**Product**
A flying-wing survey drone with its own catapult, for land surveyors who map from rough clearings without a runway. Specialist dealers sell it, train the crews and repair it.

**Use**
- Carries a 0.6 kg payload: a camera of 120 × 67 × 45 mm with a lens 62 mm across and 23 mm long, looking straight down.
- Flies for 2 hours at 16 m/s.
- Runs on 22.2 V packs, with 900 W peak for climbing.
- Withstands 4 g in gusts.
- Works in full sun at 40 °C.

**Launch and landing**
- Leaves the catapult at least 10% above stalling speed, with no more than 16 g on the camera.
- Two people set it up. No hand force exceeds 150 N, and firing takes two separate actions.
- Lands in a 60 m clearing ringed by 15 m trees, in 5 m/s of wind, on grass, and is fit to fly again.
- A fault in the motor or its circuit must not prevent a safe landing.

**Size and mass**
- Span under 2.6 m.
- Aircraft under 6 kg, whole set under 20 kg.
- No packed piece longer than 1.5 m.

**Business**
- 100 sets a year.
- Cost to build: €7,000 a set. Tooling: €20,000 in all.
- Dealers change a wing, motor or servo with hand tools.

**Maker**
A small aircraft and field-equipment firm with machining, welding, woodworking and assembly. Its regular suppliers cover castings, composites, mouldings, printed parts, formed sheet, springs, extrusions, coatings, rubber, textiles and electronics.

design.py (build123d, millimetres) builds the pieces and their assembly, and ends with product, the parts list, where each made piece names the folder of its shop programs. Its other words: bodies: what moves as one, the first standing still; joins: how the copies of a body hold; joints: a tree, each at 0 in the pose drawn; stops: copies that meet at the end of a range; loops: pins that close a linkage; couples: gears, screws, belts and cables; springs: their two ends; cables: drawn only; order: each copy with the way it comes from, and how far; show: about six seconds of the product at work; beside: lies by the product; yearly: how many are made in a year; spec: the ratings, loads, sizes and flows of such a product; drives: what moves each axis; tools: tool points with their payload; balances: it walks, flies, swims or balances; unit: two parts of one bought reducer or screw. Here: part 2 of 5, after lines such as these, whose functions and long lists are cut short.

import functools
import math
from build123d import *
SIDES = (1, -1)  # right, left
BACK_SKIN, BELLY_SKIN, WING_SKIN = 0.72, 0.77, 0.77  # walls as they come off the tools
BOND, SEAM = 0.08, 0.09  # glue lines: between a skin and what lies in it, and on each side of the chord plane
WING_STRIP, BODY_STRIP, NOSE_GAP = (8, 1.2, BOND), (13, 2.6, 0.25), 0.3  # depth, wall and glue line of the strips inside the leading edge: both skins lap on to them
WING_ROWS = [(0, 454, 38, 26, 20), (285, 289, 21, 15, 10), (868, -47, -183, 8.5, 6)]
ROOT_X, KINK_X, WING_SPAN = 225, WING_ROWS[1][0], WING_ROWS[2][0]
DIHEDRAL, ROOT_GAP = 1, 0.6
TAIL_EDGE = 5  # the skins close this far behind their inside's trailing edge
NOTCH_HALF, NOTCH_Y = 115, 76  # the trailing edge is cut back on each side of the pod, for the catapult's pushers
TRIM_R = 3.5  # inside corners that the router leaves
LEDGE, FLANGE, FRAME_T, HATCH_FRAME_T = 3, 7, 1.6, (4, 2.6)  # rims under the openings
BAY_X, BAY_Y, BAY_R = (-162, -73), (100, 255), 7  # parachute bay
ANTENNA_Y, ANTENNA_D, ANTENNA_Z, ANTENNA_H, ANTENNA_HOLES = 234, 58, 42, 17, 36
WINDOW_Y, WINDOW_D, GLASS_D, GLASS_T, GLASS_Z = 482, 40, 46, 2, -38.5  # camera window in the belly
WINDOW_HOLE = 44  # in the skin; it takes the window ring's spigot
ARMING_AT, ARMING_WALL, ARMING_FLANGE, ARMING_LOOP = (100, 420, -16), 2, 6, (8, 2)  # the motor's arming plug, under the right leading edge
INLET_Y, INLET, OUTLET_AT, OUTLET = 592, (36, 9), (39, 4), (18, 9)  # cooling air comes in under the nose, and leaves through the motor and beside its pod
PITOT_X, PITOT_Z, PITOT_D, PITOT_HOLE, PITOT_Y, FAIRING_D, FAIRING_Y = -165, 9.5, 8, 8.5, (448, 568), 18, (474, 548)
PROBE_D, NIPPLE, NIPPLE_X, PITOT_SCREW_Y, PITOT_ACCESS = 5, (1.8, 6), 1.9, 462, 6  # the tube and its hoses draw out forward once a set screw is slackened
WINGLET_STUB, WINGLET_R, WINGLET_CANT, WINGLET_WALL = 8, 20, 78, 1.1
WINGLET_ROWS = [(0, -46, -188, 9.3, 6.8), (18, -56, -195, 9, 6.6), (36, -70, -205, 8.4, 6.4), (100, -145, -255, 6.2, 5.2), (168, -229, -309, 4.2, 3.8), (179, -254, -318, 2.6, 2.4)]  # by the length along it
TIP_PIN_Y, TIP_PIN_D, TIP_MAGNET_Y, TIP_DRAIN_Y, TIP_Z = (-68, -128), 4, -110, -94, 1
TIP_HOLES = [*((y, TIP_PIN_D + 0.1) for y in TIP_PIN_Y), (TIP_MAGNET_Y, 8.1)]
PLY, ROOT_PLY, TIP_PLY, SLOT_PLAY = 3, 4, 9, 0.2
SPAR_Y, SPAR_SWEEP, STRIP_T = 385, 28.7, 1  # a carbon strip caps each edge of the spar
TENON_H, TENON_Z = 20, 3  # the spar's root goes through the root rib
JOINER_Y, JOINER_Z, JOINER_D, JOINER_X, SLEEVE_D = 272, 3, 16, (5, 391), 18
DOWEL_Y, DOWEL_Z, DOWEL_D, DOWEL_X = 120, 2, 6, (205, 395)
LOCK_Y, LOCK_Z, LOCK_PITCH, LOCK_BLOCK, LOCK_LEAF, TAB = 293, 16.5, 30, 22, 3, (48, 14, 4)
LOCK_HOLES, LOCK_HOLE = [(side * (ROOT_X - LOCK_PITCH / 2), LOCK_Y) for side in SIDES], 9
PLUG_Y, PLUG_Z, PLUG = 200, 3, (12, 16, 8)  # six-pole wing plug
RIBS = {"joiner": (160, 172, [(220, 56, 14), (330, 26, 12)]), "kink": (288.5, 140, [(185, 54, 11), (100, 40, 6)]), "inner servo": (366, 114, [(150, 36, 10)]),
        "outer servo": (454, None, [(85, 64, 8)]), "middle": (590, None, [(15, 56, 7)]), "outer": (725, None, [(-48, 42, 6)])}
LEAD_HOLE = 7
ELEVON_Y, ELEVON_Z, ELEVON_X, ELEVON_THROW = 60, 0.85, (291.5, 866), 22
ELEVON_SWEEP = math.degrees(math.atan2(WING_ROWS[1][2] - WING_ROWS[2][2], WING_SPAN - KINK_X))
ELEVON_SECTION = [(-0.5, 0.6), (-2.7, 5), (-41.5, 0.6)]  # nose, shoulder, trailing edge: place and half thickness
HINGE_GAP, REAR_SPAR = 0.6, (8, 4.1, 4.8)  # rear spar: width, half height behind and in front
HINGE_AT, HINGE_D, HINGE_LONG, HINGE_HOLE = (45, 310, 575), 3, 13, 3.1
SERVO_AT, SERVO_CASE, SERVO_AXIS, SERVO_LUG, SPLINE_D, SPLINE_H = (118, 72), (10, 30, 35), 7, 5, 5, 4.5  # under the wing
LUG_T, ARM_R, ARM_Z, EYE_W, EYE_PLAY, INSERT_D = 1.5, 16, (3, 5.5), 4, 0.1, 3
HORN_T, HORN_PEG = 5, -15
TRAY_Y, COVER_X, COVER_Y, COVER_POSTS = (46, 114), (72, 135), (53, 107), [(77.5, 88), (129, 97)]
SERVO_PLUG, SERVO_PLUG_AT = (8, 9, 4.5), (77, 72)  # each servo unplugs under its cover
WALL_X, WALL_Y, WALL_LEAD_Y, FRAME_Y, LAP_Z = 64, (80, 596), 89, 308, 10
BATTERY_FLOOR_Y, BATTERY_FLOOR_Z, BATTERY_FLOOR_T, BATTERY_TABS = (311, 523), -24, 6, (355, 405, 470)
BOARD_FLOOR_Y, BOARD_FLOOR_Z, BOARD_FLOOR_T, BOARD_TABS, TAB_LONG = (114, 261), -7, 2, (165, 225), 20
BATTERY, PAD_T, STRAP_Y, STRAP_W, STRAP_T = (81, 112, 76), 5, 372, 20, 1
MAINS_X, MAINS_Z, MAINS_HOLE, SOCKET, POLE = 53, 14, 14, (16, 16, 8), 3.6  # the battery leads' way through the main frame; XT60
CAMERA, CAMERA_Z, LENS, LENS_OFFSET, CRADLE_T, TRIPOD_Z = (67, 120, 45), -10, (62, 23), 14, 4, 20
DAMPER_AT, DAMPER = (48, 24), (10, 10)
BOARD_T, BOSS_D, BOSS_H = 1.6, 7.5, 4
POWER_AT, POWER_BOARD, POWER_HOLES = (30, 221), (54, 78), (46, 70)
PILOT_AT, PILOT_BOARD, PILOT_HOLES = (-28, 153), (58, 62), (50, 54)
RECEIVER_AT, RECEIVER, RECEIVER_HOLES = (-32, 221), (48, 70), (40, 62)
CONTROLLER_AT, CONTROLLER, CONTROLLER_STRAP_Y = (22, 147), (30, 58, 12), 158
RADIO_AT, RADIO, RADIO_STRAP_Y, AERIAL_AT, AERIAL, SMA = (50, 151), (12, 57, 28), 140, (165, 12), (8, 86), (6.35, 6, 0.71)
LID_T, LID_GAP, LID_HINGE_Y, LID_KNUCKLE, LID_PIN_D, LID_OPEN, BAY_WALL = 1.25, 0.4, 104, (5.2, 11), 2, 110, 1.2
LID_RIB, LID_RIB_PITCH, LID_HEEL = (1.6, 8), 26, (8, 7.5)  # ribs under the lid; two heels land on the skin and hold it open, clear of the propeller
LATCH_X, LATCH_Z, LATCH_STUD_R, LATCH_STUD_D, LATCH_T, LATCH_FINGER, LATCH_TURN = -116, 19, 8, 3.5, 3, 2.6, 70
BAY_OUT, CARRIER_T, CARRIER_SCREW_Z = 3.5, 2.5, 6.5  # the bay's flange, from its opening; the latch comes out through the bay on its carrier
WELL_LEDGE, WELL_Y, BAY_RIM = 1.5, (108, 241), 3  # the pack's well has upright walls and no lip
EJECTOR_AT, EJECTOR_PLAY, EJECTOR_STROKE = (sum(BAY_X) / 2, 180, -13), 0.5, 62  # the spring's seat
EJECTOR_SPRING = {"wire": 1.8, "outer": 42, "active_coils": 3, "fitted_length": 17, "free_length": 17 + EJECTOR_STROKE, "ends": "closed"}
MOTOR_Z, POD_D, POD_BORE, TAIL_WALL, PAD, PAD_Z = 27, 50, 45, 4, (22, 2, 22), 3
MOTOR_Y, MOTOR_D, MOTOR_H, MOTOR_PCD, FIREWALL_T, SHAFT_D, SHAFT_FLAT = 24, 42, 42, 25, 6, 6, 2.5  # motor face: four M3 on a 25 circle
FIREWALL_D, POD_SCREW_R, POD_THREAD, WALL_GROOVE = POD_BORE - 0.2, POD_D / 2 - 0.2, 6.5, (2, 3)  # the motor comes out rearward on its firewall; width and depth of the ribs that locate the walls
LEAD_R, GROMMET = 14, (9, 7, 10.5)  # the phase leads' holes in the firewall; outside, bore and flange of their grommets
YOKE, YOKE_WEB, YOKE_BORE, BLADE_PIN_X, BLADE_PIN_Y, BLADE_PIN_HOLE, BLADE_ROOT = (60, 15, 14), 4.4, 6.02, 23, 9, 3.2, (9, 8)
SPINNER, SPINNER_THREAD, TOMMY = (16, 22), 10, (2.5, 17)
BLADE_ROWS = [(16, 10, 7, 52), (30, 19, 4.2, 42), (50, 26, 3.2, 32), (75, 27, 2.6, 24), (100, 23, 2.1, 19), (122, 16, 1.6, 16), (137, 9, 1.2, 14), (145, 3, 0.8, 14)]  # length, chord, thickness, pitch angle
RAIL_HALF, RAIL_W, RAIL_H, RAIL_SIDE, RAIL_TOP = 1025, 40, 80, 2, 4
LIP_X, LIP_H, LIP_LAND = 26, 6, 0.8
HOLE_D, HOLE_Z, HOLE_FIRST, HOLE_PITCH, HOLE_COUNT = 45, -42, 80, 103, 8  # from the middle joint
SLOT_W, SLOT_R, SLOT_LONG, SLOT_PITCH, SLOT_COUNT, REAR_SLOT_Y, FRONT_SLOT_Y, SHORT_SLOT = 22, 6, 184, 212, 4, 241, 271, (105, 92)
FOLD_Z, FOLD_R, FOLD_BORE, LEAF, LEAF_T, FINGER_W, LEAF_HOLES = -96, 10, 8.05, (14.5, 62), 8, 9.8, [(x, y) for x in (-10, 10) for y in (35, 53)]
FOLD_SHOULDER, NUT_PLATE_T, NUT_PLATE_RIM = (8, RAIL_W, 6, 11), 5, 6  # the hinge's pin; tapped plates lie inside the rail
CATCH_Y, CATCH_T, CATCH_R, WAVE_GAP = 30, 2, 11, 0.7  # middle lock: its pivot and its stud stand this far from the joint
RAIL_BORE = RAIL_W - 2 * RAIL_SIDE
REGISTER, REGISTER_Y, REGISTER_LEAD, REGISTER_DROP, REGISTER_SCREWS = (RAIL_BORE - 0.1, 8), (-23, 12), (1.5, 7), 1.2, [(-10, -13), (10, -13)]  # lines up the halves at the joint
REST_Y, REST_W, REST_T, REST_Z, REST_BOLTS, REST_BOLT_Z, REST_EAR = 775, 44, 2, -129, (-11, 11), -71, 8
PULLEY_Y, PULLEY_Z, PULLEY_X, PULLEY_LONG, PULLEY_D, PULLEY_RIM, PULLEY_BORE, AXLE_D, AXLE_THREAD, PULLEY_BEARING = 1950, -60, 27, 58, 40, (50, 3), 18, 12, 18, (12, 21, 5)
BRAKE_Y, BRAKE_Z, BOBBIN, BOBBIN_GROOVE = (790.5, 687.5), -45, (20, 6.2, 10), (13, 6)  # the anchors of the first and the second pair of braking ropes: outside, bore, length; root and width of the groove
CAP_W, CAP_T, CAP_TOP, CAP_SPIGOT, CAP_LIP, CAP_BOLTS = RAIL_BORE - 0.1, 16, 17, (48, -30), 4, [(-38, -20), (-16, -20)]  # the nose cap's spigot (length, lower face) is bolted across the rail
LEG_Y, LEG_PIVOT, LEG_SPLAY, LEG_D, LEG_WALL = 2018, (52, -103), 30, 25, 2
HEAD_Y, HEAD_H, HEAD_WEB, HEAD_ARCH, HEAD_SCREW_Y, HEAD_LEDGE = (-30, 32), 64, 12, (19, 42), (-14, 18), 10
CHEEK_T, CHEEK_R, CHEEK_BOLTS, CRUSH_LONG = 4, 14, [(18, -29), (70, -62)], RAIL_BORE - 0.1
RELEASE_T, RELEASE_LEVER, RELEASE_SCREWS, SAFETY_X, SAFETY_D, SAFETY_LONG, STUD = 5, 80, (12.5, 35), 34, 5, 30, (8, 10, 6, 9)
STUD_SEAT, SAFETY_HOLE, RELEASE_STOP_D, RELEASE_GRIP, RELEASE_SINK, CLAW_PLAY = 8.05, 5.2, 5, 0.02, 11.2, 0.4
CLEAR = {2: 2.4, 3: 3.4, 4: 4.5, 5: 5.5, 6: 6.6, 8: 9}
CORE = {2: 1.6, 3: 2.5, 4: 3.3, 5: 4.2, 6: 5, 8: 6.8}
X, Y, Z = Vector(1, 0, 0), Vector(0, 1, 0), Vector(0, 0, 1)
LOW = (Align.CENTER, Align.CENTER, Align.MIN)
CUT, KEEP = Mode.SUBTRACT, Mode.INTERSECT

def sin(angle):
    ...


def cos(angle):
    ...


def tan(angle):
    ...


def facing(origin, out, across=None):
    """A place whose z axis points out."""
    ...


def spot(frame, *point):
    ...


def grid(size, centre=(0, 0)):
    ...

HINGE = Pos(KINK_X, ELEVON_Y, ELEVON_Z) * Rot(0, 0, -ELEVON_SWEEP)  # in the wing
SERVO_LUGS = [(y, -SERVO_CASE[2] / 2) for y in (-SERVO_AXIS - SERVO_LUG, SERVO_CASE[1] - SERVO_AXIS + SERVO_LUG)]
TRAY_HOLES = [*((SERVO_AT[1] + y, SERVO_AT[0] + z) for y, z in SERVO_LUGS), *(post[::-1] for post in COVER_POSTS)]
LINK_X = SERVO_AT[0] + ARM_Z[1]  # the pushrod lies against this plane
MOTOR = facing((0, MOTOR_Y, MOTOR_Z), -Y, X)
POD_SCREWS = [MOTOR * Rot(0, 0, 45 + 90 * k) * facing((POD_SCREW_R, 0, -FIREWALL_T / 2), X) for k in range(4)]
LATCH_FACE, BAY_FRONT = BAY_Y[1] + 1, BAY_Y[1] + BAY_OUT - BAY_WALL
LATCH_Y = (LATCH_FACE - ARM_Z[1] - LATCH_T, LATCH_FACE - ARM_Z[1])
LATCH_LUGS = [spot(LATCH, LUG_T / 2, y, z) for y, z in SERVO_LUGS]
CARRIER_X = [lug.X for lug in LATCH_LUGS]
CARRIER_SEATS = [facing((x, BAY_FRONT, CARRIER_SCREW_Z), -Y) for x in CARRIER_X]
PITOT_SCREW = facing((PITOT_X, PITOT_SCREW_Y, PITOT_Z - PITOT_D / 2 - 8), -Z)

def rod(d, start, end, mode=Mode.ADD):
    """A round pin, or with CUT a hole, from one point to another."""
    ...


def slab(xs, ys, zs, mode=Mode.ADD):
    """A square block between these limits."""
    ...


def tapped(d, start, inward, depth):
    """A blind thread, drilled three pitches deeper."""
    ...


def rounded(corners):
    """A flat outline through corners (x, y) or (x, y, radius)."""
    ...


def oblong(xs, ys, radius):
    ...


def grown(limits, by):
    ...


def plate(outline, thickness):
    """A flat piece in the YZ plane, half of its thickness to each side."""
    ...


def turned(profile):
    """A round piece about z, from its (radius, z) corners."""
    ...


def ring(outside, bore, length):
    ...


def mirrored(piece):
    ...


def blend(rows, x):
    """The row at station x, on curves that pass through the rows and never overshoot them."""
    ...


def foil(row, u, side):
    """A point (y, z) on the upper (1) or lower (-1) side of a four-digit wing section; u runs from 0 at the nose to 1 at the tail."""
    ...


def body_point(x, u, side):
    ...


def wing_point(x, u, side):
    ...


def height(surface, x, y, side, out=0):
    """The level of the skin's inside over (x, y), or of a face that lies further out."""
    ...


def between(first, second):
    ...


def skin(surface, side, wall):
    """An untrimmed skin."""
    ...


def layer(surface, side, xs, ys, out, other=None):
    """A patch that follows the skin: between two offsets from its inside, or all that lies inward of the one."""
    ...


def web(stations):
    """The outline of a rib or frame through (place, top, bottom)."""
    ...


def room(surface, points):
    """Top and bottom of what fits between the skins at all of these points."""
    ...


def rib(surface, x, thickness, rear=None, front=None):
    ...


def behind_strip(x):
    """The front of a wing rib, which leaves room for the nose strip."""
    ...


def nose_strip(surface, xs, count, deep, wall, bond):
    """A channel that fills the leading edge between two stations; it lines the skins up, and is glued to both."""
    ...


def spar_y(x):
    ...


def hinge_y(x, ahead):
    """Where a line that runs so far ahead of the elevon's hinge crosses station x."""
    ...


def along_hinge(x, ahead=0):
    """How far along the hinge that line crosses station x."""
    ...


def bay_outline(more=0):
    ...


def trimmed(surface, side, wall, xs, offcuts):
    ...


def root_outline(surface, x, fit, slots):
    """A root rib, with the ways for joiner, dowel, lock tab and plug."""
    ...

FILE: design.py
# ---- Tail, motor and propeller
def make_tail_frame():
    """Closes the notch, takes the pushers' thrust and carries the motor in its pod."""
    front, wide, seat = NOTCH_Y + TAIL_WALL, NOTCH_HALF + TAIL_WALL, MOTOR_Y + FIREWALL_T
    with BuildPart() as frame:
        with BuildSketch(Plane.XY.offset(-40)):
            add(rounded([(-wide, 44), (-NOTCH_HALF, 44), (-NOTCH_HALF, NOTCH_Y, TRIM_R), (NOTCH_HALF, NOTCH_Y, TRIM_R), (NOTCH_HALF, 44), (wide, 44), (wide, front), (-wide, front)]))
            with Locations(*[(side * (WALL_X + PLY / 2 + end * (PLY / 2 + SLOT_PLAY + WALL_GROOVE[0] / 2)), front) for side in SIDES for end in SIDES]):
                Rectangle(WALL_GROOVE[0], 2 * WALL_GROOVE[1])
        extrude(amount=120)
        for side in SIDES:
            add(layer(body_point, side, grown((0, 0), wide + 4), (38, front + 6), -0.15), mode=KEEP)
        with BuildSketch(Plane.YZ):
            with Locations((0, MOTOR_Z)):
                add(rounded([(0, POD_BORE / 2 + 0.3), (0, POD_D / 2 - 1.3), (16, POD_D / 2, 60), (NOTCH_Y - 0.3, POD_D / 2), (NOTCH_Y - 0.3, 21), (NOTCH_Y + 1, 21), (NOTCH_Y + 1, 18), (NOTCH_Y - 3, 18),
                             (NOTCH_Y - 8, POD_BORE / 2), (seat + 7, POD_BORE / 2), (seat + 3, 19.5), (seat, 19.5), (seat, POD_BORE / 2), (1, POD_BORE / 2)]))
        revolve(axis=Axis((0, 0, MOTOR_Z), Y))
        rod(36, (0, NOTCH_Y - 1, MOTOR_Z), (0, front + 1, MOTOR_Z), CUT)
        with BuildSketch(Plane.XZ.offset(-front)):
            with Locations(*[(side * OUTLET_AT[0], OUTLET_AT[1]) for side in SIDES]):
                SlotOverall(*OUTLET)
        extrude(amount=TAIL_WALL, mode=CUT)
        for place in POD_SCREWS:
            rod(6.8, place.position, spot(place, 0, 0, 1), CUT)
            with Locations(place):
                CounterSinkHole(CLEAR[3] / 2, 3.4, 4, 90)
    return frame.part


def make_launch_pad():
    with BuildPart() as pad:
        with BuildSketch():
            RectangleRounded(PAD[0], PAD[2], 3)
        extrude(amount=PAD[1])
    return pad.part


def firewall_mouths():
    """The threads in its rim, looking outward."""
    return [MOTOR.inverse() * place * Pos(0, 0, FIREWALL_D / 2 - POD_SCREW_R) for place in POD_SCREWS]


def make_firewall():
    """Screwed to the motor on the bench, and to the pod from outside."""
    with BuildPart() as disc:
        with BuildSketch():
            Circle(FIREWALL_D / 2)
            Circle(5, mode=CUT)
            with PolarLocations(MOTOR_PCD / 2, 4, 45):
                Circle(CLEAR[3] / 2, mode=CUT)
            with PolarLocations(LEAD_R, 4):
                Circle(GROMMET[0] / 2, mode=CUT)  # phase leads and cooling air
        extrude(amount=-FIREWALL_T)
        for mouth in firewall_mouths():
            rod(3, mouth.position, spot(mouth, 0, 0, -POD_THREAD), CUT)
            rod(CORE[3], mouth.position, spot(mouth, 0, 0, (MOTOR_PCD - FIREWALL_D) / 2), CUT)
    return disc.part


def make_grommet():
    outside, bore, flange = (d / 2 for d in GROMMET)
    return turned([(bore, -0.1), (outside + 0.15, -0.1), (outside + 0.15, -FIREWALL_T), (flange, -FIREWALL_T), (flange, -FIREWALL_T - 1), (bore, -FIREWALL_T - 1)])


def make_motor_stator():
    with BuildPart() as stator:
        Cylinder(19, 6, align=LOW)
        rod(15, (0, 0, 6), (0, 0, 35))  # bearing tube
        rod(35, (0, 0, 11), (0, 0, 31))  # wound stack
        Hole(SHAFT_D / 2 + 0.03)
        with Locations((0, 0, 6)):
            with PolarLocations(MOTOR_PCD / 2, 4, 45):
                Hole(1.5, 6)
            with PolarLocations(LEAD_R, 4):
                Hole(GROMMET[1] / 2, 6)
    return stator.part


def make_motor_bell():
    nut = MOTOR_H + YOKE[1]
    with BuildPart() as bell:
        add(turned([(0, -0.9), (4.5, -0.9), (4.5, -0.1), (SHAFT_D / 2, -0.1), (SHAFT_D / 2, 35.1), (17.8, 35.1), (17.8, 7), (MOTOR_D / 2, 7), (MOTOR_D / 2, 36), (16, MOTOR_H - 2), (7, MOTOR_H - 2), (7, MOTOR_H),
                    (SHAFT_D / 2, MOTOR_H), (SHAFT_D / 2, nut + 9), (0, nut + 9)]))
        with Locations((0, 0, MOTOR_H)):
            with PolarLocations(12, 6):
                Hole(3, 8)
        slab((-5, 5), (SHAFT_FLAT, 5), (MOTOR_H + 3, nut - 3), CUT)  # flat for the set screw
    return bell.part


def fork_outline(side):
    """The gap for a blade's root, run out past the yoke's end."""
    return oblong(sorted((side * (BLADE_PIN_X - BLADE_ROOT[0] / 2 - 0.1), side * (YOKE[0] / 2 + 8))), grown((0, 0), BLADE_ROOT[1] / 2 + 0.1), 2.1)


def make_yoke():
    """Forks for the two blades; an open blade bears on the web in front of its fork."""
    long, deep, high = YOKE
    with BuildPart() as yoke:
        with BuildSketch():
            add(rounded([(-long / 2, 0, 2), (long / 2, 0, 2), (long / 2, -deep, 5), (-long / 2, -deep, 5)]))
            with Locations(*[(side * BLADE_PIN_X, -BLADE_PIN_Y) for side in SIDES]):
                Circle(BLADE_PIN_HOLE / 2, mode=CUT)
        extrude(amount=high / 2, both=True)
        for side in SIDES:
            with BuildSketch(Plane.XZ.offset(YOKE_WEB)):
                add(fork_outline(side))
            extrude(amount=deep, mode=CUT)
        rod(YOKE_BORE, (0, 1, 0), (0, -deep - 1, 0), CUT)
        rod(3, (0, -deep / 2, 0), (0, -deep / 2, high), CUT)
    return yoke.part


def spinner_profile():
    return [(SPINNER[0] / 2, 0), (SPINNER[0] / 2, 11), (2.5, SPINNER[1]), (0, SPINNER[1])]


def make_spinner():
    """A nut on the shaft's end, with a hole for a tommy bar."""
    with BuildPart() as spinner:
        add(turned([(0, 0), *spinner_profile()]))
        tapped(SHAFT_D, (0, 0, 0), Z, SPINNER_THREAD)
        rod(TOMMY[0], (-10, 0, TOMMY[1]), (10, 0, TOMMY[1]), CUT)
    return spinner.part


def make_blade():
    """Folded: it trails from its pin along -y. A left-handed pusher blade, so that its drag tightens the spinner."""
    thick, wide = BLADE_ROOT
    with BuildPart() as blade:
        for length, chord, depth, angle in [(BLADE_ROWS[0][0] - 6, wide - 0.4, thick - 1.4, 0), *BLADE_ROWS]:
            with BuildSketch(Plane.XZ.offset(length)):
                Ellipse(depth / 2, chord / 2, rotation=-angle)
        loft()
        with BuildPart() as root:
            with BuildSketch():
                Circle(thick / 2)
                with Locations((0, -5.5)):
                    Rectangle(thick, 11)
            extrude(amount=wide / 2, both=True)
            fillet([e for e in root.edges().filter_by(Plane.XY) if e.center().Y > -10], 2.2)
        Hole(1.54)
    return blade.part


# ---- Parachute bay
def lid_axis():
    """Both ends of the lid's hinge line, which lies in its outer face."""
    return [Vector(x, LID_HINGE_Y, height(body_point, x, LID_HINGE_Y, 1, LID_T - 0.2)) for x in grown(BAY_X, -LEDGE - 1)]


def on_lid_axis(start, end):
    """Two points on that line; a negative distance counts from its inner end."""
    a, b = lid_axis()
    return [(a if s >= 0 else b) + (b - a).normalized() * s for s in (start, end)]


BAY_SPAN = grown(BAY_X, 10), grown(BAY_Y, 10)
LID_RIB_X = [sum(BAY_X) / 2 + k * LID_RIB_PITCH for k in (-1, 0, 1)]
CUP_R, CUP_H = EJECTOR_SPRING["outer"] / 2 + EJECTOR_PLAY, EJECTOR_SPRING["fitted_length"]


def well_outline(more=0):
    return oblong(grown(BAY_X, more - WELL_LEDGE), grown(WELL_Y, more), BAY_R - WELL_LEDGE + more)


def niche_outline(front, more=0):
    """The latch's room, ahead of the well."""
    return oblong(grown(CARRIER_X, 8 + more), (WELL_Y[1] - 10, front + more), 1 + more)


def bay_floor(walls):
    """All that lies so many walls above the belly."""
    return layer(body_point, -1, *BAY_SPAN, -BOND - walls * BAY_WALL)


def make_parachute_bay():
    """The well runs straight up to the lid; hinge and latch stand outside it."""
    knuckle, long = LID_KNUCKLE
    seat, coil = Vector(EJECTOR_AT), EJECTOR_SPRING["outer"] - 2 * EJECTOR_SPRING["wire"]
    with BuildPart() as inside:
        extrude(well_outline(), 80, both=True)
        with BuildPart() as niche:
            extrude(niche_outline(BAY_FRONT), 80, both=True)
            add(layer(body_point, 1, *BAY_SPAN, -FRAME_T), mode=KEEP)
        add(bay_floor(1), mode=KEEP)
        rod(EJECTOR_SPRING["outer"], seat, seat - Z * 10, CUT)
        rod(coil - 0.2, seat, seat + Z * 3, CUT)  # the spring's end coil is bonded round this spigot
        rod(coil - 3, seat + Z * 4, seat - Z * 1.5)
    with BuildPart() as flange:
        extrude(bay_outline(BAY_OUT), 80, dir=Z)
        add(layer(body_point, 1, *BAY_SPAN, 1, -BAY_RIM), mode=KEEP)
    with BuildPart() as bay:
        for outline in (well_outline(BAY_WALL), niche_outline(BAY_FRONT, BAY_WALL)):
            extrude(outline, 80, both=True)
        add(flange.part)
        for side in SIDES:
            add(layer(body_point, side, *BAY_SPAN, -BOND), mode=KEEP)
        add(inside.part, mode=CUT)
        extrude(niche_outline(BAY_Y[1] - LEDGE, -0.2), 80, dir=Z, mode=CUT)
        rod(knuckle + 0.8, *on_lid_axis(long, -long), CUT)
        for a, b in (on_lid_axis(0, long), on_lid_axis(-long, -0.001)):
            rod(knuckle, a, b)
            rod(knuckle - 1, a + Vector(0, -1.2, -2.4), b + Vector(0, -1.2, -2.4))
            slab((a.X + 0.5, b.X - 0.5), (BAY_Y[0] - 3, LID_HINGE_Y), (min(a.Z, b.Z) - 4.6, min(a.Z, b.Z) - 2.2))
        a, b = lid_axis()
        rod(LID_PIN_D + 0.1, a - (b - a) * 0.02, b + (b - a) * 0.02, CUT)
        slab(grown(CARRIER_X, 5), grown((BAY_FRONT, BAY_FRONT), 2), (LATCH_Z - 7, LATCH_Z + 5.6), CUT)  # the latch servo passes through here
        for seat in CARRIER_SEATS:
            rod(8, seat.position, spot(seat, 0, 0, -5))
            rod(4, spot(seat, 0, 0, 1), spot(seat, 0, 0, -6), CUT)
    return bay.part


def make_latch_carrier():
    """Screwed to the bay's front wall from inside. Its window takes the lid's pull, and two arms take the servo's lugs."""
    ys = (BAY_FRONT - CARRIER_T, BAY_FRONT)
    with BuildPart() as carrier:
        slab(grown(CARRIER_X, 6.5), ys, (CARRIER_SCREW_Z - 5.5, LATCH_Z + 8.5))
        slab(grown(CARRIER_X, 0.3 - SERVO_LUG), ys, grown((LATCH_Z, LATCH_Z), SERVO_CASE[0] / 2 + 0.25), CUT)
        for lug in LATCH_LUGS:
            slab(grown((lug.X, lug.X), 4.4), (ys[1], lug.Y + 5), (lug.Z - 5.7, lug.Z))
            rod(INSERT_D, lug, lug - Z * 6, CUT)
        with Locations(*[seat * Pos(0, 0, CARRIER_T) for seat in CARRIER_SEATS]):
            CounterSinkHole(CLEAR[3] / 2, 3.4, CARRIER_T, 90)
    return carrier.part


def lid_ribs(more=0):
    wide, deep = LID_RIB
    with BuildPart() as ribs:
        for x in LID_RIB_X:
            slab(grown((x, x), wide / 2 + more), grown((WELL_Y[0] + 7, WELL_Y[1] - 1), more), (0, 80))
        add(layer(body_point, 1, *BAY_SPAN, LID_T / 2 + more, -deep - more), mode=KEEP)
    return ribs.part


def lid_heels():
    """Shaped as they lie on the skin, and turned back to where they stand on the shut lid."""
    (wide, long), (a, b) = LID_HEEL, lid_axis()
    with BuildPart() as heels:
        for start in (LID_KNUCKLE[1] + 2, -LID_KNUCKLE[1] - 2 - wide):
            with Locations(facing(on_lid_axis(start, start)[0], b - a, -Y)):
                Box(long, LID_KNUCKLE[0] - 1, wide, align=(Align.MIN, Align.CENTER, Align.MIN))
        add(layer(body_point, 1, *BAY_SPAN, BACK_SKIN + 0.02), mode=CUT)
    return heels.part.rotate(Axis(a, b - a), -LID_OPEN)


def make_parachute_lid():
    knuckle, long = LID_KNUCKLE
    a, b = on_lid_axis(long + 0.3, -long - 0.3)
    stud = Vector(LATCH_X, LATCH_Y[0] - 0.6, LATCH_Z + LATCH_STUD_R)
    with BuildPart() as lid:
        with BuildSketch():
            add(oblong(grown(BAY_X, -LID_GAP), (LID_HINGE_Y + knuckle / 2 + 0.6, BAY_Y[1] - LID_GAP), BAY_R - LID_GAP))
            add(oblong((a.X + 0.3, b.X - 0.3), (LID_HINGE_Y + 1, LID_HINGE_Y + 12), 0.5))
            with Locations((BAY_X[1], BAY_Y[0] + 24)):
                Circle(6, mode=CUT)  # the bridle leaves here
        extrude(amount=80)
        add(layer(body_point, 1, *BAY_SPAN, LID_T - 0.05, -0.05), mode=KEEP)
        rod(knuckle, a, b)
        add([lid_ribs(), lid_heels()])
        rod(LID_PIN_D + 0.3, *on_lid_axis(0, -0.001), CUT)
        slab(grown((stud.X, stud.X), 4), (stud.Y - 3.5, stud.Y), (stud.Z - 2.5, height(body_point, stud.X, stud.Y - 2, 1) + 0.45))
        slab(grown((LID_RIB_X[1], LID_RIB_X[1]), LID_RIB[0] / 2), (WELL_Y[1] - 4, stud.Y - 1), (stud.Z - 2, height(body_point, stud.X, WELL_Y[1] - 4, 1) + 0.6))
        rod(LATCH_STUD_D, stud, (stud.X, LATCH_Y[1], stud.Z))
    return lid.part


def make_lid_pin():
    a, b = lid_axis()
    with BuildPart() as pin:
        Cylinder(LID_PIN_D / 2, round((b - a).length), align=LOW)
    return pin.part


def make_latch_hook():
    """Screwed to the servo's arm, in the servo's frame; its finger lies over the lid's stud, and has a ramp at its tip."""
    inner = LATCH_STUD_R + LATCH_STUD_D / 2 + CLAW_PLAY
    outer, at = inner + LATCH_FINGER, lambda r, angle: (-r * cos(angle), r * sin(angle))
    with BuildPart() as hook:
        with BuildSketch():
            with BuildLine():
                Polyline(at(inner, -8), at(inner + 0.6, -20), at(outer, -20))
                ThreePointArc(at(outer, -20), at(outer, 15), at(outer, 55))
                Polyline(at(outer, 55), (5, 2), (0, 0), at(inner, 22))
                ThreePointArc(at(inner, 22), at(inner, 5), at(inner, -8))
            make_face()
            with Locations((ARM_R / 2, 0)):
                SlotCenterToCenter(ARM_R, 7)
            with Locations((0, 0), (ARM_R, 0)):
                Circle(CLEAR[2] / 2, mode=CUT)
        extrude(amount=LATCH_T, dir=Z)
    return hook.part


def make_ejector():
    """Cemented under the canopy's bag, and thrown out with it; the spring stands in its cup."""
    seat = Vector(EJECTOR_AT)
    with BuildPart() as cup:
        rod(2 * (CUP_R + BAY_WALL), seat - Z * 10, seat + Z * (CUP_H + BAY_WALL))
        add(bay_floor(1.5), mode=KEEP)
    with BuildPart() as tray:
        extrude(well_outline(-EJECTOR_PLAY), 40, dir=-Z)
        add(layer(body_point, -1, *BAY_SPAN, -BOND - BAY_WALL, -BOND - 2 * BAY_WALL), mode=KEEP)
        add(cup.part)
        rod(2 * CUP_R, seat - Z * 10, seat + Z * CUP_H, CUT)
        for x, y in grid((60, 100), EJECTOR_AT):
            rod(12, (x, y, 0), (x, y, -40), CUT)  # air gets under the tray through these
    return tray.part


def make_ejector_spring():
    """Once the latch lets go, its 29 N throw the lid open and the pack into the airflow, at 2.7 m/s."""
    return ring(EJECTOR_SPRING["outer"], EJECTOR_SPRING["outer"] - 2 * EJECTOR_SPRING["wire"], CUP_H)


def make_parachute():
    """The canopy in its bag, the pilot chute uppermost; it presses on the lid."""
    seat = Vector(EJECTOR_AT)
    with BuildPart() as pack:
        extrude(well_outline(-EJECTOR_PLAY), 80, both=True)
        add(layer(body_point, 1, *BAY_SPAN, 0.1), mode=KEEP)
        add(bay_floor(2), mode=KEEP)
        rod(2 * (CUP_R + BAY_WALL), seat - Z * 10, seat + Z * (CUP_H + BAY_WALL), CUT)
        add(lid_ribs(0.3), mode=CUT)
    return pack.part


# ---- Sensors, camera and electrics
def make_antenna():
    with BuildPart() as antenna:
        add(turned([(0, -8), (4, -8), (4, 0), (ANTENNA_D / 2, 0), (ANTENNA_D / 2, ANTENNA_H - 2.5, 4), (12, ANTENNA_H, 40), (0, ANTENNA_H)]))
        for side in SIDES:
            rod(3, (side * ANTENNA_HOLES / 2, 0, 0), (side * ANTENNA_HOLES / 2, 0, 7), CUT)
    return antenna.part


def make_pitot_mount():
    ys = (PITOT_Y[0] + 6, PITOT_Y[0] + 22)
    with BuildPart() as mount:
        slab(grown((PITOT_X, PITOT_X), 7), ys, (-30, PITOT_Z + PITOT_D / 2 + 2))
        add(layer(body_point, -1, grown((PITOT_X, PITOT_X), 9), grown(ys, 2), -BOND), mode=KEEP)
        rod(PITOT_D + 0.2, (PITOT_X, PITOT_Y[0], PITOT_Z), (PITOT_X, PITOT_Y[1], PITOT_Z), CUT)
        rod(4, PITOT_SCREW.position, (PITOT_X, PITOT_SCREW_Y, PITOT_Z), CUT)
        rod(PITOT_ACCESS, spot(PITOT_SCREW, 0, 0, -2), spot(PITOT_SCREW, 0, 0, 30), CUT)
    return mount.part


def make_pitot_fairing():
    """Bonded to the leading edge, round the tube."""
    r, long = FAIRING_D / 2, FAIRING_Y[1] - FAIRING_Y[0]
    with BuildPart() as fairing:
        with Locations(facing((PITOT_X, FAIRING_Y[0], PITOT_Z), Y, X)):
            add(turned([(PITOT_D / 2 + 0.1, 0), (r, 0), (r, long - 8, 16), (PITOT_D / 2 + 1.5, long), (PITOT_D / 2 + 0.1, long)]))
        add(skin(body_point, 1, BACK_SKIN + BOND), mode=CUT)
        add(fairing.solids().sort_by(Axis.Y)[-1], mode=Mode.REPLACE)
    return fairing.part


def make_pitot():
    """Pitot-static tube: the mouth leads to one hose nipple, the side holes to the other."""
    long, shank, (nipple, reach) = PITOT_Y[1] - PITOT_Y[0], FAIRING_Y[1] - PITOT_Y[0], NIPPLE
    with BuildPart() as tube:
        add(turned([(0, 0), (PITOT_D / 2 - 0.5, 0), (PITOT_D / 2, 0.5), (PITOT_D / 2, shank), (PROBE_D / 2, shank + 2), (PROBE_D / 2, long - 4), (1.2, long), (0.7, long), (0.7, 20), (0, 20)]))
        for side in SIDES:
            rod(nipple, (side * NIPPLE_X, 0, 0), (side * NIPPLE_X, 0, -reach))
            rod(1, (side * NIPPLE_X, 0, 0), (side * NIPPLE_X, 0, -reach), CUT)
            rod(0.8, (side * 1.5, 0, shank + 6), (side * PROBE_D, 0, shank + 6), CUT)
    return tube.part


def make_window_ring():
    span = grown((0, 0), 34), grown((WINDOW_Y, WINDOW_Y), 34)
    with BuildPart() as seat:
        rod(GLASS_D + 12, (0, WINDOW_Y, -50), (0, WINDOW_Y, GLASS_Z + GLASS_T + 1))
        add(layer(body_point, -1, *span, -BOND), mode=KEEP)
        with BuildPart() as spigot:
            rod(WINDOW_HOLE - 0.4, (0, WINDOW_Y, -50), (0, WINDOW_Y, GLASS_Z))
            add(layer(body_point, -1, *span, BELLY_SKIN), mode=KEEP)
        with Locations((0, WINDOW_Y, GLASS_Z + GLASS_T + 1)):
            CounterBoreHole(WINDOW_D / 2, GLASS_D / 2 + 1, GLASS_T + 1)
    return seat.part


def make_window_glass():
    return turned([(0, 0), (GLASS_D / 2, 0), (GLASS_D / 2, GLASS_T), (0, GLASS_T)])


def make_camera_cradle():
    """About the lens's axis; the camera slides in from the rear."""
    half, wide, (x, y) = CAMERA[0] / 2, LENS[0] + 1, DAMPER_AT
    with BuildPart() as cradle:
        with BuildSketch():
            right = [(x + 8, -y - 8, 6), (x + 8, y + 8, 6), (half - 4, 62, 8)]
            add(rounded([*right, *((-a, b, r) for a, b, r in right[::-1])]))
            with Locations((0, -wide / 2)):
                SlotCenterToCenter(wide, wide, rotation=90, mode=CUT)
        extrude(amount=-CRADLE_T)
        with BuildSketch(Plane.YZ.offset(half)):
            add(rounded([(-y - 6, 0), (y + 6, 0), (10, TRIPOD_Z + 10, 6), (-10, TRIPOD_Z + 10, 6)]))
            with Locations((0, TRIPOD_Z)):
                Circle(3.4, mode=CUT)  # 1/4-20 tripod screw
        extrude(amount=CRADLE_T)
        with Locations(*grid((2 * x, 2 * y))):
            CounterSinkHole(CLEAR[3] / 2, 3.4, counter_sink_angle=90)
    return cradle.part


def make_camera():
    """Mirrorless body with a 30 mm lens; it looks down."""
    with BuildPart() as camera:
        with BuildSketch():
            with Locations((0, LENS_OFFSET)):
                RectangleRounded(*CAMERA[:2], 5)
        extrude(amount=CAMERA[2])
        chamfer(camera.edges().group_by(Axis.Z)[-1], 3)
        rod(LENS[0], (0, 0, 0), (0, 0, -LENS[1]))
        rod(28, (0, 0, -LENS[1]), (0, 0, 2 - LENS[1]), CUT)
        rod(6.35, (CAMERA[0] / 2, 0, TRIPOD_Z), (CAMERA[0] / 2 - 7, 0, TRIPOD_Z), CUT)
    return camera.part


def make_camera_screw():
    return turned([(0, -9), (3.175, -9), (3.175, 0), (6.5, 0), (6.5, 3, 1), (0, 3)])


def make_damper():
    r, h = DAMPER[0] / 2, DAMPER[1]
    return turned([(1.5, 0), (r, 0), (r, 1.5), (r - 1, h / 2), (r, h - 1.5), (r, h), (1.5, h), (1.5, h - 4.6), (0, h - 4.6), (0, 4), (1.5, 4)])


def make_battery():
    with BuildPart() as pack:
        Box(*BATTERY, align=(Align.CENTER, Align.MIN, Align.MIN))
        fillet(pack.edges().filter_by(Axis.Y), 3)
    return pack.part


def strap(wide, low, high, hump=None):
    """A hook-and-loop strap, drawn tight round a unit and the floor under it, and over what lies on top (width, height)."""
    def loop(out):
        half, r = wide / 2 + out, 0.2 + out
        right = [(half, low - out, r), (half, high + out, r), *([(hump[0] / 2 + out / 8, high + hump[1] + out)] if hump else [])]
        return rounded([*right, *((-x, *rest) for x, *rest in right[::-1])])

    with BuildPart() as band:
        with BuildSketch(Plane.XZ):
            add(loop(STRAP_T))
            add(loop(0), mode=CUT)
        extrude(amount=STRAP_W / 2, both=True)
    return band.part


def make_battery_strap():
    return strap(BATTERY[0], -BATTERY_FLOOR_T, BATTERY[2], (SOCKET[0], PAD_T + SOCKET[2]))


def make_controller_strap():
    return strap(CONTROLLER[0], -BOARD_FLOOR_T, CONTROLLER[2])


def make_radio_strap():
    return strap(RADIO[0], -BOARD_FLOOR_T, RADIO[2])


def socket(size):
    """Its mouth looks along +y."""
    with BuildPart() as body:
        Box(*size, align=(Align.CENTER, Align.MAX, Align.CENTER))
        slab(grown((0, 0), size[0] / 2 - 1), (-7, 0), grown((0, 0), size[2] / 2 - 1), CUT)
    return body.part


def plug(size, grip=0):
    with BuildPart() as body:
        Box(*size, align=(Align.CENTER, Align.MIN, Align.CENTER))
        slab(grown((0, 0), size[0] / 2 - 1 + grip), (-6.5, 0), grown((0, 0), size[2] / 2 - 1 + grip))
    return body.part


def make_battery_socket():
    return socket(SOCKET)


def make_battery_plug():
    return plug(SOCKET, 0.02)


def make_arming_socket():
    return socket(SOCKET)


def make_arming_plug():
    """Its poles are bridged by a loop, by which a finger pulls it out."""
    with BuildPart() as key:
        add(plug(SOCKET, 0.02))
        with Locations((0, SOCKET[1] + ARMING_LOOP[0] - 1, 0)):
            Torus(*ARMING_LOOP)
    return key.part


def make_arming_well():
    """Bonded inside the belly; the socket is glued in its upper end, and it guides the plug."""
    (x, y, z), (long, deep, wide), wall = ARMING_AT, SOCKET, ARMING_WALL
    around = lambda more: (grown((x, x), wide / 2 + more), grown((y, y), long / 2 + more))
    with BuildPart() as well:
        slab(*around(wall + ARMING_FLANGE), (-60, 0))
        add(layer(body_point, -1, *around(12), -BOND, -FRAME_T), mode=KEEP)
        with BuildPart() as neck:
            slab(*around(wall), (-60, z + deep - 3))
            add(layer(body_point, -1, *around(10), -1), mode=KEEP)
        slab(*around(0.05), (z, 20), CUT)
        slab(*around(0.5), (-60, z), CUT)
    return well.part


def make_servo_socket():
    return socket(SERVO_PLUG)


def make_servo_plug():
    return plug(SERVO_PLUG, 0.02)


def make_wing_socket():
    return socket((PLUG[1], PLUG[0], PLUG[2]))


def make_wing_plug():
    return plug((PLUG[1], PLUG[0], PLUG[2]))


def board(size, holes):
    with BuildPart() as bare:
        with BuildSketch():
            RectangleRounded(*size, 3)
            with GridLocations(*holes, 2, 2):
                Circle(1.6, mode=CUT)
        extrude(amount=BOARD_T)
    return bare.part


def make_power_board():
    return board(POWER_BOARD, POWER_HOLES)


def make_autopilot_board():
    return board(PILOT_BOARD, PILOT_HOLES)


def make_receiver():
    with BuildPart() as receiver:
        add(board(RECEIVER, RECEIVER_HOLES))
        slab((-16, 16), (-24, 24), (BOARD_T, 7))  # shield
    return receiver.part


def make_motor_controller():
    with BuildPart() as controller:
        Box(*CONTROLLER, align=LOW)
        with Locations((0, 0, CONTROLLER[2])):
            with GridLocations(4, 0, 6, 1):
                Box(2, CONTROLLER[1], 5, mode=CUT)  # cooling fins
    return controller.part


SMA_AT = Vector(RADIO[0] / 2, AERIAL_AT[0] - RADIO_AT[1], AERIAL_AT[1] - BOARD_FLOOR_Z)


def make_radio():
    """The modem stands on its edge, its SMA socket toward the wall."""
    with BuildPart() as radio:
        Box(*RADIO, align=LOW)
        fillet(radio.edges().filter_by(Axis.X), 2)
        rod(SMA[0], SMA_AT, SMA_AT + X * SMA[1])
    return radio.part


def make_aerial():
    """A quarter-wave whip; z = 0 lies at the modem's face."""
    (d, long), (thread, deep, _) = AERIAL, SMA
    return turned([(0, deep), (thread / 2, deep), (thread / 2, 0.5), (d / 2, 0.5), (d / 2, 14), (2.5, 22), (2, long, 1.5), (0, long)])

# ---- Wing
def wing_offcuts(side):
    """The trailing edge, the elevon's place, and the lock screw's hole or the servo's opening."""
    x, end = RIBS["kink"][0] + PLY / 2, WING_SPAN + 10
    (x0, _, y0, *_), (x1, _, y1, *_) = WING_ROWS[:2]
    edge = lambda at: y0 - TAIL_EDGE + (y1 - y0) * (at - x0) / (x1 - x0)
    with BuildSketch() as cuts:
        add(rounded([(-10, edge(-10)), (x, edge(x)), (x, hinge_y(x, HINGE_GAP), 2), (end, hinge_y(end, HINGE_GAP)), (end, -240), (-10, -240)]))
        if side > 0:
            with Locations((LOCK_PITCH / 2 - ROOT_GAP + 0.4, LOCK_Y)):
                Circle(LOCK_HOLE / 2)
        else:
            add(cover_outline(0.3))
    return cuts.sketch


def cover_outline(more=0):
    return Pos(0, 0, -ELEVON_Z) * HINGE * oblong(grown(COVER_X, more), grown(COVER_Y, more), 5 + more)


@functools.cache
def make_right_upper_skin():
    return trimmed(wing_point, 1, WING_SKIN, (0, WING_SPAN - SEAM), wing_offcuts(1))


@functools.cache
def make_right_lower_skin():
    return trimmed(wing_point, -1, WING_SKIN, (0, WING_SPAN - SEAM), wing_offcuts(-1))


def make_left_upper_skin():
    return mirrored(make_right_upper_skin())


def make_left_lower_skin():
    return mirrored(make_right_lower_skin())


def make_wing_root_rib():
    """Carries the spar's root force back to the joiner."""
    x = ROOT_PLY / 2 - ROOT_GAP
    with BuildSketch() as outline:
        add(root_outline(wing_point, x + 0.3, JOINER_D + 0.1, [(418, 26, 14)]))
        with Locations((spar_y(x), TENON_Z)):
            Rectangle(PLY / cos(SPAR_SWEEP) + ROOT_PLY * tan(SPAR_SWEEP) + SLOT_PLAY, TENON_H + SLOT_PLAY, mode=CUT)
    return plate(outline.sketch, ROOT_PLY)


STRIP_X = (ROOT_PLY - ROOT_GAP, KINK_X, RIBS["middle"][0], WING_SPAN - TIP_PLY)


@functools.cache
def wing_strip(k):
    return nose_strip(wing_point, grown(STRIP_X[k:k + 2], -NOSE_GAP), 4, *WING_STRIP)


def make_right_inner_strip():
    return wing_strip(0)


def make_right_middle_strip():
    return wing_strip(1)


def make_right_outer_strip():
    return wing_strip(2)


def make_left_inner_strip():
    return mirrored(wing_strip(0))


def make_left_middle_strip():
    return mirrored(wing_strip(1))


def make_left_outer_strip():
    return mirrored(wing_strip(2))


LAP_W = PLY / cos(SPAR_SWEEP) + PLY * tan(SPAR_SWEEP) + SLOT_PLAY  # spar and ribs halve into each other
LAP_LEVEL = 1.5


def wing_rib(name):
    x, lead, slots = RIBS[name]
    rear = None if x < KINK_X + 2 * PLY else hinge_y(x - PLY / 2, HINGE_GAP + REAR_SPAR[0]) + 0.05
    sink = (x + ROOT_GAP) * tan(DIHEDRAL)  # the joiner and dowel lie level
    with BuildSketch() as outline:
        add(rib(wing_point, x, PLY, rear, behind_strip(x)))
        with Locations((spar_y(x), LAP_LEVEL + 25)):
            Rectangle(LAP_W, 50, mode=CUT)
        with Locations((spar_y(x), room(wing_point, [(x, spar_y(x))])[1] + STRIP_T + 0.3 - 5)):
            Rectangle(LAP_W, 10, mode=CUT)  # the lower cap runs through
        for y, long, high in slots:
            with Locations((y, 1.8)):
                SlotOverall(long, high, mode=CUT)
        if lead:
            with Locations((lead, 1.8)):
                Circle(LEAD_HOLE / 2, mode=CUT)
        if name == "joiner":
            for y, z, d in ((JOINER_Y, JOINER_Z, JOINER_D), (DOWEL_Y, DOWEL_Z, DOWEL_D)):
                with Locations((y, z - sink)):
                    Circle(d / 2 + 0.06, mode=CUT)
    return plate(outline.sketch, PLY)


def make_joiner_rib():
    return wing_rib("joiner")


def make_kink_rib():
    return wing_rib("kink")


def make_inner_servo_rib():
    return wing_rib("inner servo")


def make_outer_servo_rib():
    return wing_rib("outer servo")


def make_middle_rib():
    return wing_rib("middle")


def make_outer_rib():
    return wing_rib("outer")


def make_tip_rib():
    with BuildSketch() as outline:
        add(rib(wing_point, WING_SPAN - TIP_PLY / 2, TIP_PLY, hinge_y(WING_SPAN - TIP_PLY, HINGE_GAP)))
        for y, d in TIP_HOLES:
            with Locations((y, TIP_Z)):
                Circle(d / 2, mode=CUT)
    return plate(outline.sketch, TIP_PLY)


SPAR = Pos(0, SPAR_Y, 0) * Rot(0, 0, -90 - SPAR_SWEEP)  # in the wing; the spar runs out along its y axis


def spar_band(edges):
    """A band along the spar; edges gives its top and bottom from those of the room between the skins."""
    half = PLY / 2 * tan(SPAR_SWEEP)
    start, kink, end = (ROOT_PLY - ROOT_GAP + 0.5) / cos(SPAR_SWEEP) + half, KINK_X / cos(SPAR_SWEEP), (WING_SPAN - TIP_PLY) / cos(SPAR_SWEEP) - half
    station = lambda s: (s, *edges(*room(wing_point, [tuple(spot(SPAR, side * PLY / 2, s, 0))[:2] for side in SIDES])))
    with BuildSketch() as band:
        for a, b in ((start, kink), (kink, end)):
            add(web([station(a + (b - a) * k / 4) for k in range(5)]))
    return band.sketch


def make_spar():
    with BuildSketch() as outline:
        add(spar_band(lambda top, bottom: (top - STRIP_T, bottom + STRIP_T)))
        with Locations((0.5, TENON_Z)):
            Rectangle(2 * ROOT_PLY, TENON_H, align=(Align.MIN, Align.CENTER))
        with Locations(*[(x / cos(SPAR_SWEEP), LAP_LEVEL - 25) for x, _, _ in RIBS.values()]):
            Rectangle(LAP_W, 50, mode=CUT)
    return plate(outline.sketch, PLY)


def make_upper_cap():
    return plate(spar_band(lambda top, bottom: (top, top - STRIP_T)), PLY)


def make_lower_cap():
    return plate(spar_band(lambda top, bottom: (bottom + STRIP_T, bottom)), PLY)


REAR_SPAR_X = (RIBS["kink"][0] + PLY / 2, WING_SPAN - TIP_PLY)


def rear_spar_section():
    wide, rear, front = REAR_SPAR
    return [(-rear, HINGE_GAP), (rear, HINGE_GAP), (front, HINGE_GAP + wide), (-front, HINGE_GAP + wide)]


def elevon_section():
    return [*((half, y) for y, half in ELEVON_SECTION), *((-half, y) for y, half in ELEVON_SECTION[::-1])]


def strip(section, xs):
    """A strip along the hinge (its own z), sawn off along the airflow at both stations."""
    with BuildPart() as part:
        with BuildSketch(Plane.XY.offset(-30)):
            add(rounded(section))
        extrude(amount=along_hinge(xs[1]) + 60)
        for x, keep in zip(xs, (Keep.TOP, Keep.BOTTOM)):
            split(bisect_by=Plane((0, 0, along_hinge(x)), z_dir=(0, sin(ELEVON_SWEEP), cos(ELEVON_SWEEP))), keep=keep)
    return part.part


def make_rear_spar():
    with BuildPart() as spar:
        add(strip(rear_spar_section(), REAR_SPAR_X))
        for at in HINGE_AT:
            rod(HINGE_HOLE, (0, -1, at), (0, 20, at), CUT)
    return spar.part


def make_elevon():
    with BuildPart() as elevon:
        add(strip(elevon_section(), ELEVON_X))
        for at in HINGE_AT:
            rod(HINGE_HOLE, (0, 1, at), (0, -HINGE_LONG - 1, at), CUT)
        rod(HINGE_HOLE, (-10, HORN_PEG, LINK_X - HORN_T / 2), (10, HORN_PEG, LINK_X - HORN_T / 2), CUT)
    return elevon.part


def make_hinge_fork():
    with BuildPart() as fork:
        rod(HINGE_D, (0, 1.7, 0), (0, HINGE_LONG, 0))
        for side in SIDES:
            slab((side * 0.55, side * 1.1), (0, 1.8), (-0.8, 0.8))
            rod(2, (side * 0.55, 0, 0), (side * 1.1, 0, 0))
        rod(0.9, (-1, 0, 0), (1, 0, 0))
    return fork.part


def make_hinge_tongue():
    with BuildPart() as tongue:
        rod(HINGE_D, (0, -1.7, 0), (0, -HINGE_LONG, 0))
        slab((-0.48, 0.48), (-1.8, 0), (-0.8, 0.8))
        rod(2, (-0.48, 0, 0), (0.48, 0, 0))
        rod(0.96, (-1, 0, 0), (1, 0, 0), CUT)
    return tongue.part


def make_horn():
    (y0, z0), (y1, z1) = ELEVON_SECTION[1:]
    under = lambda y: (y, -z0 + (z0 - z1) * (y - y0) / (y1 - y0))
    with BuildPart() as horn:
        with BuildSketch(Plane.YZ):
            add(rounded([under(-4), under(-27), (-27, -4), (-2.6, -ARM_R - 2.4), (3.3, -ARM_R + 1.2)]))
            with Locations((0, -ARM_R)):
                Circle(3.6)
                Circle(1, mode=CUT)
        extrude(amount=HORN_T / 2, both=True)
        rod(HINGE_HOLE - 0.1, (0, HORN_PEG, -5), (0, HORN_PEG, 3))
    return horn.part


def make_servo_case():
    """A thin wing servo that lies on its side; the output's axis is z."""
    thick, long, high = SERVO_CASE
    with BuildPart() as case:
        slab(grown((0, 0), thick / 2), (-SERVO_AXIS, long - SERVO_AXIS), (-high, 0))
        fillet(case.edges().filter_by(Axis.Z), 1)
        with BuildSketch(Plane.YZ):
            with Locations((long / 2 - SERVO_AXIS, -high / 2)):
                SlotCenterToCenter(long + 2 * SERVO_LUG, 6)
            with Locations(*SERVO_LUGS):
                Circle(1.2, mode=CUT)
        extrude(amount=LUG_T / 2, both=True)
        Hole(SPLINE_D / 2 + 0.03, 5)
    return case.part


def make_servo_output():
    return turned([(0, -4.9), (SPLINE_D / 2, -4.9), (SPLINE_D / 2, SPLINE_H), (1, SPLINE_H), (1, -1), (0, -1)])


def make_servo_arm():
    """Sits on the spline and points along y."""
    with BuildPart() as arm:
        with BuildSketch(Plane.XY.offset(ARM_Z[0])):
            Circle(4)
            with Locations((0, ARM_R)):
                Circle(2.6)
            make_hull()
            with Locations((0, ARM_R)):
                Circle(1, mode=CUT)
        extrude(amount=ARM_Z[1] - ARM_Z[0])
        rod(8, (0, 0, 1), (0, 0, ARM_Z[0]))
        rod(SPLINE_D, (0, 0, 0), (0, 0, SPLINE_H), CUT)
        Hole(CLEAR[2] / 2)
    return arm.part


def make_pushrod():
    with BuildPart() as link:
        rod(2, (0, 0, 0), (0, SERVO_AT[1], 0))
        for y, run in ((0, 14), (SERVO_AT[1], -14)):
            rod(3.6, (0, y, 0), (0, y + run, 0))
            rod(6, (-EYE_W / 2, y, 0), (EYE_W / 2, y, 0))
            rod(2.06, (-EYE_W, y, 0), (EYE_W, y, 0), CUT)
    return link.part


def make_servo_tray():
    """Lies between the servo ribs. Its own z runs along the hinge, its x points down."""
    faces = (RIBS["inner servo"][0] + PLY / 2, RIBS["outer servo"][0] - PLY / 2)
    x, y = SERVO_AT
    with BuildSketch() as outline:
        add(rounded([(ahead, along_hinge(face, ahead)) for face, ahead in zip((*faces, *faces[::-1]), (TRAY_Y[0], TRAY_Y[0], TRAY_Y[1], TRAY_Y[1]))]))
        with Locations((y - SERVO_AXIS + SERVO_CASE[1] / 2, x - SERVO_CASE[2] / 2)):
            Rectangle(SERVO_CASE[1] + 0.6, SERVO_CASE[2] + 0.6, mode=CUT)
        with Locations((y, x + 4)):
            Rectangle(12, 10, mode=CUT)
        with Locations(*TRAY_HOLES):
            Circle(INSERT_D / 2, mode=CUT)
    return plate(outline.sketch, PLY)


@functools.cache
def make_right_servo_cover():
    box = cover_outline(4).bounding_box()
    with BuildPart() as cover:
        extrude(cover_outline(), 30, dir=-Z)
        add(layer(wing_point, -1, (box.min.X, box.max.X), (box.min.Y, box.max.Y), WING_SKIN, -0.4), mode=KEEP)
        for x, y in COVER_POSTS:
            top = spot(HINGE, x, y, LUG_T / 2)
            rod(7.6, top, (top.X, top.Y, height(wing_point, top.X, top.Y, -1, 0.1)))
            rod(2.5, top + Z, top - Z * 20, CUT)
            rod(4.8, top - Z * 3, top - Z * 20, CUT)
        with BuildSketch(Plane(HINGE)):
            with Locations((SERVO_AT[0] + sum(ARM_Z) / 2, SERVO_AT[1])):
                RectangleRounded(4.5, 19, 1.5)
        extrude(amount=-20, mode=CUT)
    return cover.part


def make_left_servo_cover():
    return mirrored(make_right_servo_cover())


def winglet_plane(s):
    """The plane square to the winglet, s along it: its x runs forward, its y to the upper side."""
    arc = WINGLET_R * math.radians(WINGLET_CANT)
    angle = WINGLET_CANT * min(max(s - WINGLET_STUB, 0) / arc, 1)
    run = max(s - WINGLET_STUB - arc, 0)
    origin = (min(s, WINGLET_STUB) + WINGLET_R * sin(angle) + run * cos(angle), 0, WINGLET_R * (1 - cos(angle)) + run * sin(angle))
    return Plane(origin, x_dir=Y, z_dir=(cos(angle), 0, sin(angle)))


@functools.cache
def make_right_winglet():
    stations = (0, 6, 12, 18, 24, 30, 36, 44, 56, 74, 100, 126, 148, 162, 172, WINGLET_ROWS[-1][0])

    def point(s, u, side, wall=0):
        y, z = foil(blend(WINGLET_ROWS, s), u, side)
        return y, z + side * (0.55 * u * u - wall)

    def outside(s):
        curve = Edge.make_spline([point(s, abs(k) / 12, 1 if k > 0 else -1) for k in range(12, -13, -1)], parameters=list(range(25)))
        return winglet_plane(s) * Wire([curve, Edge.make_line(curve @ 1, curve @ 0)])

    def inside(s):
        return winglet_plane(s) * between(*(Edge.make_spline([point(s, 0.16 + 0.1 * k, side, WINGLET_WALL) for k in range(9)], parameters=list(range(9))) for side in SIDES))

    with BuildPart() as winglet:
        add(Solid.make_loft([outside(s) for s in stations]))
        add(Solid.make_loft([inside(s) for s in stations[2:-2]]), mode=CUT)
        for y, d, deep in (*((y, d, 3 if y == TIP_MAGNET_Y else 10) for y, d in TIP_HOLES), (TIP_DRAIN_Y, 6, 15)):
            rod(d, (-1, y, TIP_Z), (deep, y, TIP_Z), CUT)
    return winglet.part


def make_left_winglet():
    return mirrored(make_right_winglet())


def make_sleeve():
    return ring(SLEEVE_D, JOINER_D + 0.1, 2 * ROOT_X)


def make_joiner():
    return ring(JOINER_D, JOINER_D - 2, JOINER_X[1] - JOINER_X[0])


def make_wing_dowel():
    long = DOWEL_X[1] - DOWEL_X[0]
    return turned([(0, 0), (DOWEL_D / 2 - 1, 0), (DOWEL_D / 2, 2), (DOWEL_D / 2, long), (0, long)])


# ---- Rail
def rail_section():
    """Outline and void of the extrusion."""
    half, land = RAIL_W / 2, LIP_LAND / 2
    right = [(LIP_X - LIP_H / 2, 0), (LIP_X - land, land - LIP_H / 2), (LIP_X - land, -land - LIP_H / 2), (LIP_X - LIP_H / 2, -LIP_H), (half, -LIP_H), (half, -RAIL_H)]
    x = half - RAIL_SIDE
    return [*right, *((-x, z) for x, z in right[::-1])], [(x, -RAIL_TOP), (x, RAIL_TOP - RAIL_H), (-x, RAIL_TOP - RAIL_H), (-x, -RAIL_TOP)]


# What each half has, from its rear end: lightening holes, top slots (middle, length), and holes (place, place, diameter) in the sides, top and bottom
REAR_RAIL = {"windows": [RAIL_HALF - HOLE_FIRST - HOLE_PITCH * k for k in range(HOLE_COUNT)][::-1], "slots": [(REAR_SLOT_Y + SLOT_PITCH * k, SLOT_LONG) for k in range(SLOT_COUNT)],
             "side": [*((y, z, CLEAR[6]) for y, z in CHEEK_BOLTS), *((REST_Y + y, REST_BOLT_Z, CLEAR[5]) for y in REST_BOLTS), *((y, BRAKE_Z, CLEAR[6]) for y in BRAKE_Y)],
             "sunk": [(x, RAIL_HALF + y, 4) for x, y in REGISTER_SCREWS], "top": [(0, RAIL_HALF - CATCH_Y, 5), *((side * RELEASE_SCREWS[0], RELEASE_SCREWS[1], CLEAR[5]) for side in SIDES)],
             "bottom": [(x, RAIL_HALF - y, CLEAR[5]) for x, y in LEAF_HOLES]}
FRONT_RAIL = {"windows": [HOLE_FIRST + HOLE_PITCH * k for k in range(HOLE_COUNT)], "slots": [SHORT_SLOT, *((FRONT_SLOT_Y + SLOT_PITCH * k, SLOT_LONG) for k in range(SLOT_COUNT))],
              "side": [(PULLEY_Y - RAIL_HALF, PULLEY_Z, AXLE_D + 0.1), *((RAIL_HALF + y, z, CLEAR[6]) for y, z in CAP_BOLTS)], "sunk": [], "top": [(0, CATCH_Y, 5)],
              "bottom": [*((x, y, CLEAR[5]) for x, y in LEAF_HOLES), *((0, LEG_Y - RAIL_HALF + y, CLEAR[6]) for y in HEAD_SCREW_Y)]}


def rail(cuts):
    outline, void = rail_section()
    with BuildPart() as half:
        with BuildSketch(Plane.XZ):
            add(rounded(outline))
            add(rounded(void), mode=CUT)
        extrude(amount=-RAIL_HALF)
        with BuildSketch(Plane.YZ):
            for y, z, d in [*((y, HOLE_Z, HOLE_D) for y in cuts["windows"]), *cuts["side"]]:
                with Locations((y, z)):
                    Circle(d / 2)
        extrude(amount=RAIL_W, both=True, mode=CUT)
        for level, name in ((0, "top"), (RAIL_TOP - RAIL_H, "bottom")):
            with BuildSketch(Plane.XY.offset(level)):
                for x, y, d in cuts[name]:
                    with Locations((x, y)):
                        Circle(d / 2)
                for y, long in cuts["slots"] if name == "top" else ():
                    with Locations((0, y)):
                        RectangleRounded(SLOT_W, long, SLOT_R)
            extrude(amount=-RAIL_TOP, mode=CUT)
        for x, y, d in cuts["sunk"]:
            with Locations((x, y, 0)):
                CounterSinkHole(CLEAR[d] / 2, 1.125 * d, RAIL_TOP, 90)
    return half.part


def make_rear_rail():
    return rail(REAR_RAIL)


def make_front_rail():
    return rail(FRONT_RAIL)


def register_outline():
    half, (rear, front), (lean, long) = REGISTER[0] / 2, REGISTER_Y, REGISTER_LEAD
    right = [(half, rear, 2), (half, front - long), (half - lean, front, 2)]
    return rounded([*right, *((-x, *rest) for x, *rest in right[::-1])])


def make_register():
    """Screwed under the rear half's top. As the rail is unfolded, its tapered tongue enters the front half and brings the V lips into line."""
    with BuildPart() as register:
        extrude(register_outline(), REGISTER[1], dir=-Z)
        slab((-RAIL_W, RAIL_W), (0, REGISTER_Y[1]), (-REGISTER_DROP, 0), CUT)
        with Locations(*REGISTER_SCREWS):
            Hole(2)
    return register.part


def nut_plate(holes, d):
    """Takes the place of loose nuts inside the rail: the rail's walls keep it from turning."""
    ys = [y for _, y in holes]
    with BuildPart() as nuts:
        with BuildSketch():
            add(oblong(grown((0, 0), RAIL_BORE / 2 - 0.3), grown((min(ys), max(ys)), NUT_PLATE_RIM + (d > 5)), 2))
            with Locations(*holes):
                Circle(d / 2, mode=CUT)
        extrude(amount=NUT_PLATE_T)
    return nuts.part


LEAF_NUTS = [(x, -y) for x, y in LEAF_HOLES], 5
HEAD_NUTS = [(0, y) for y in HEAD_SCREW_Y], 6
BLOCK_NUTS = [(side * RELEASE_SCREWS[0], RELEASE_SCREWS[1]) for side in SIDES], 5


def make_leaf_nut():
    return nut_plate(*LEAF_NUTS)


def make_head_nut():
    return nut_plate(*HEAD_NUTS)


def make_block_nut():
    return nut_plate(*BLOCK_NUTS)


def leaf_outline():
    """Side of a hinge leaf about its pin; the leaf reaches back along -y."""
    top = -RAIL_H - FOLD_Z
    under = top - LEAF_T
    with BuildSketch() as outline:
        with BuildLine():
            knuckle = CenterArc((0, 0), FOLD_R, 180 - math.degrees(math.asin(under / FOLD_R)), 180 + math.degrees(math.asin(under / FOLD_R) + math.asin(FOLD_R / top)))
            Polyline(knuckle @ 1, (0, top), (-LEAF[1], top), (-LEAF[1], under), knuckle @ 0)
        make_face()
        fillet(outline.vertices().sort_by_distance(knuckle @ 0)[0], 8.5)
        Circle(FOLD_BORE / 2, mode=CUT)
    return outline.sketch
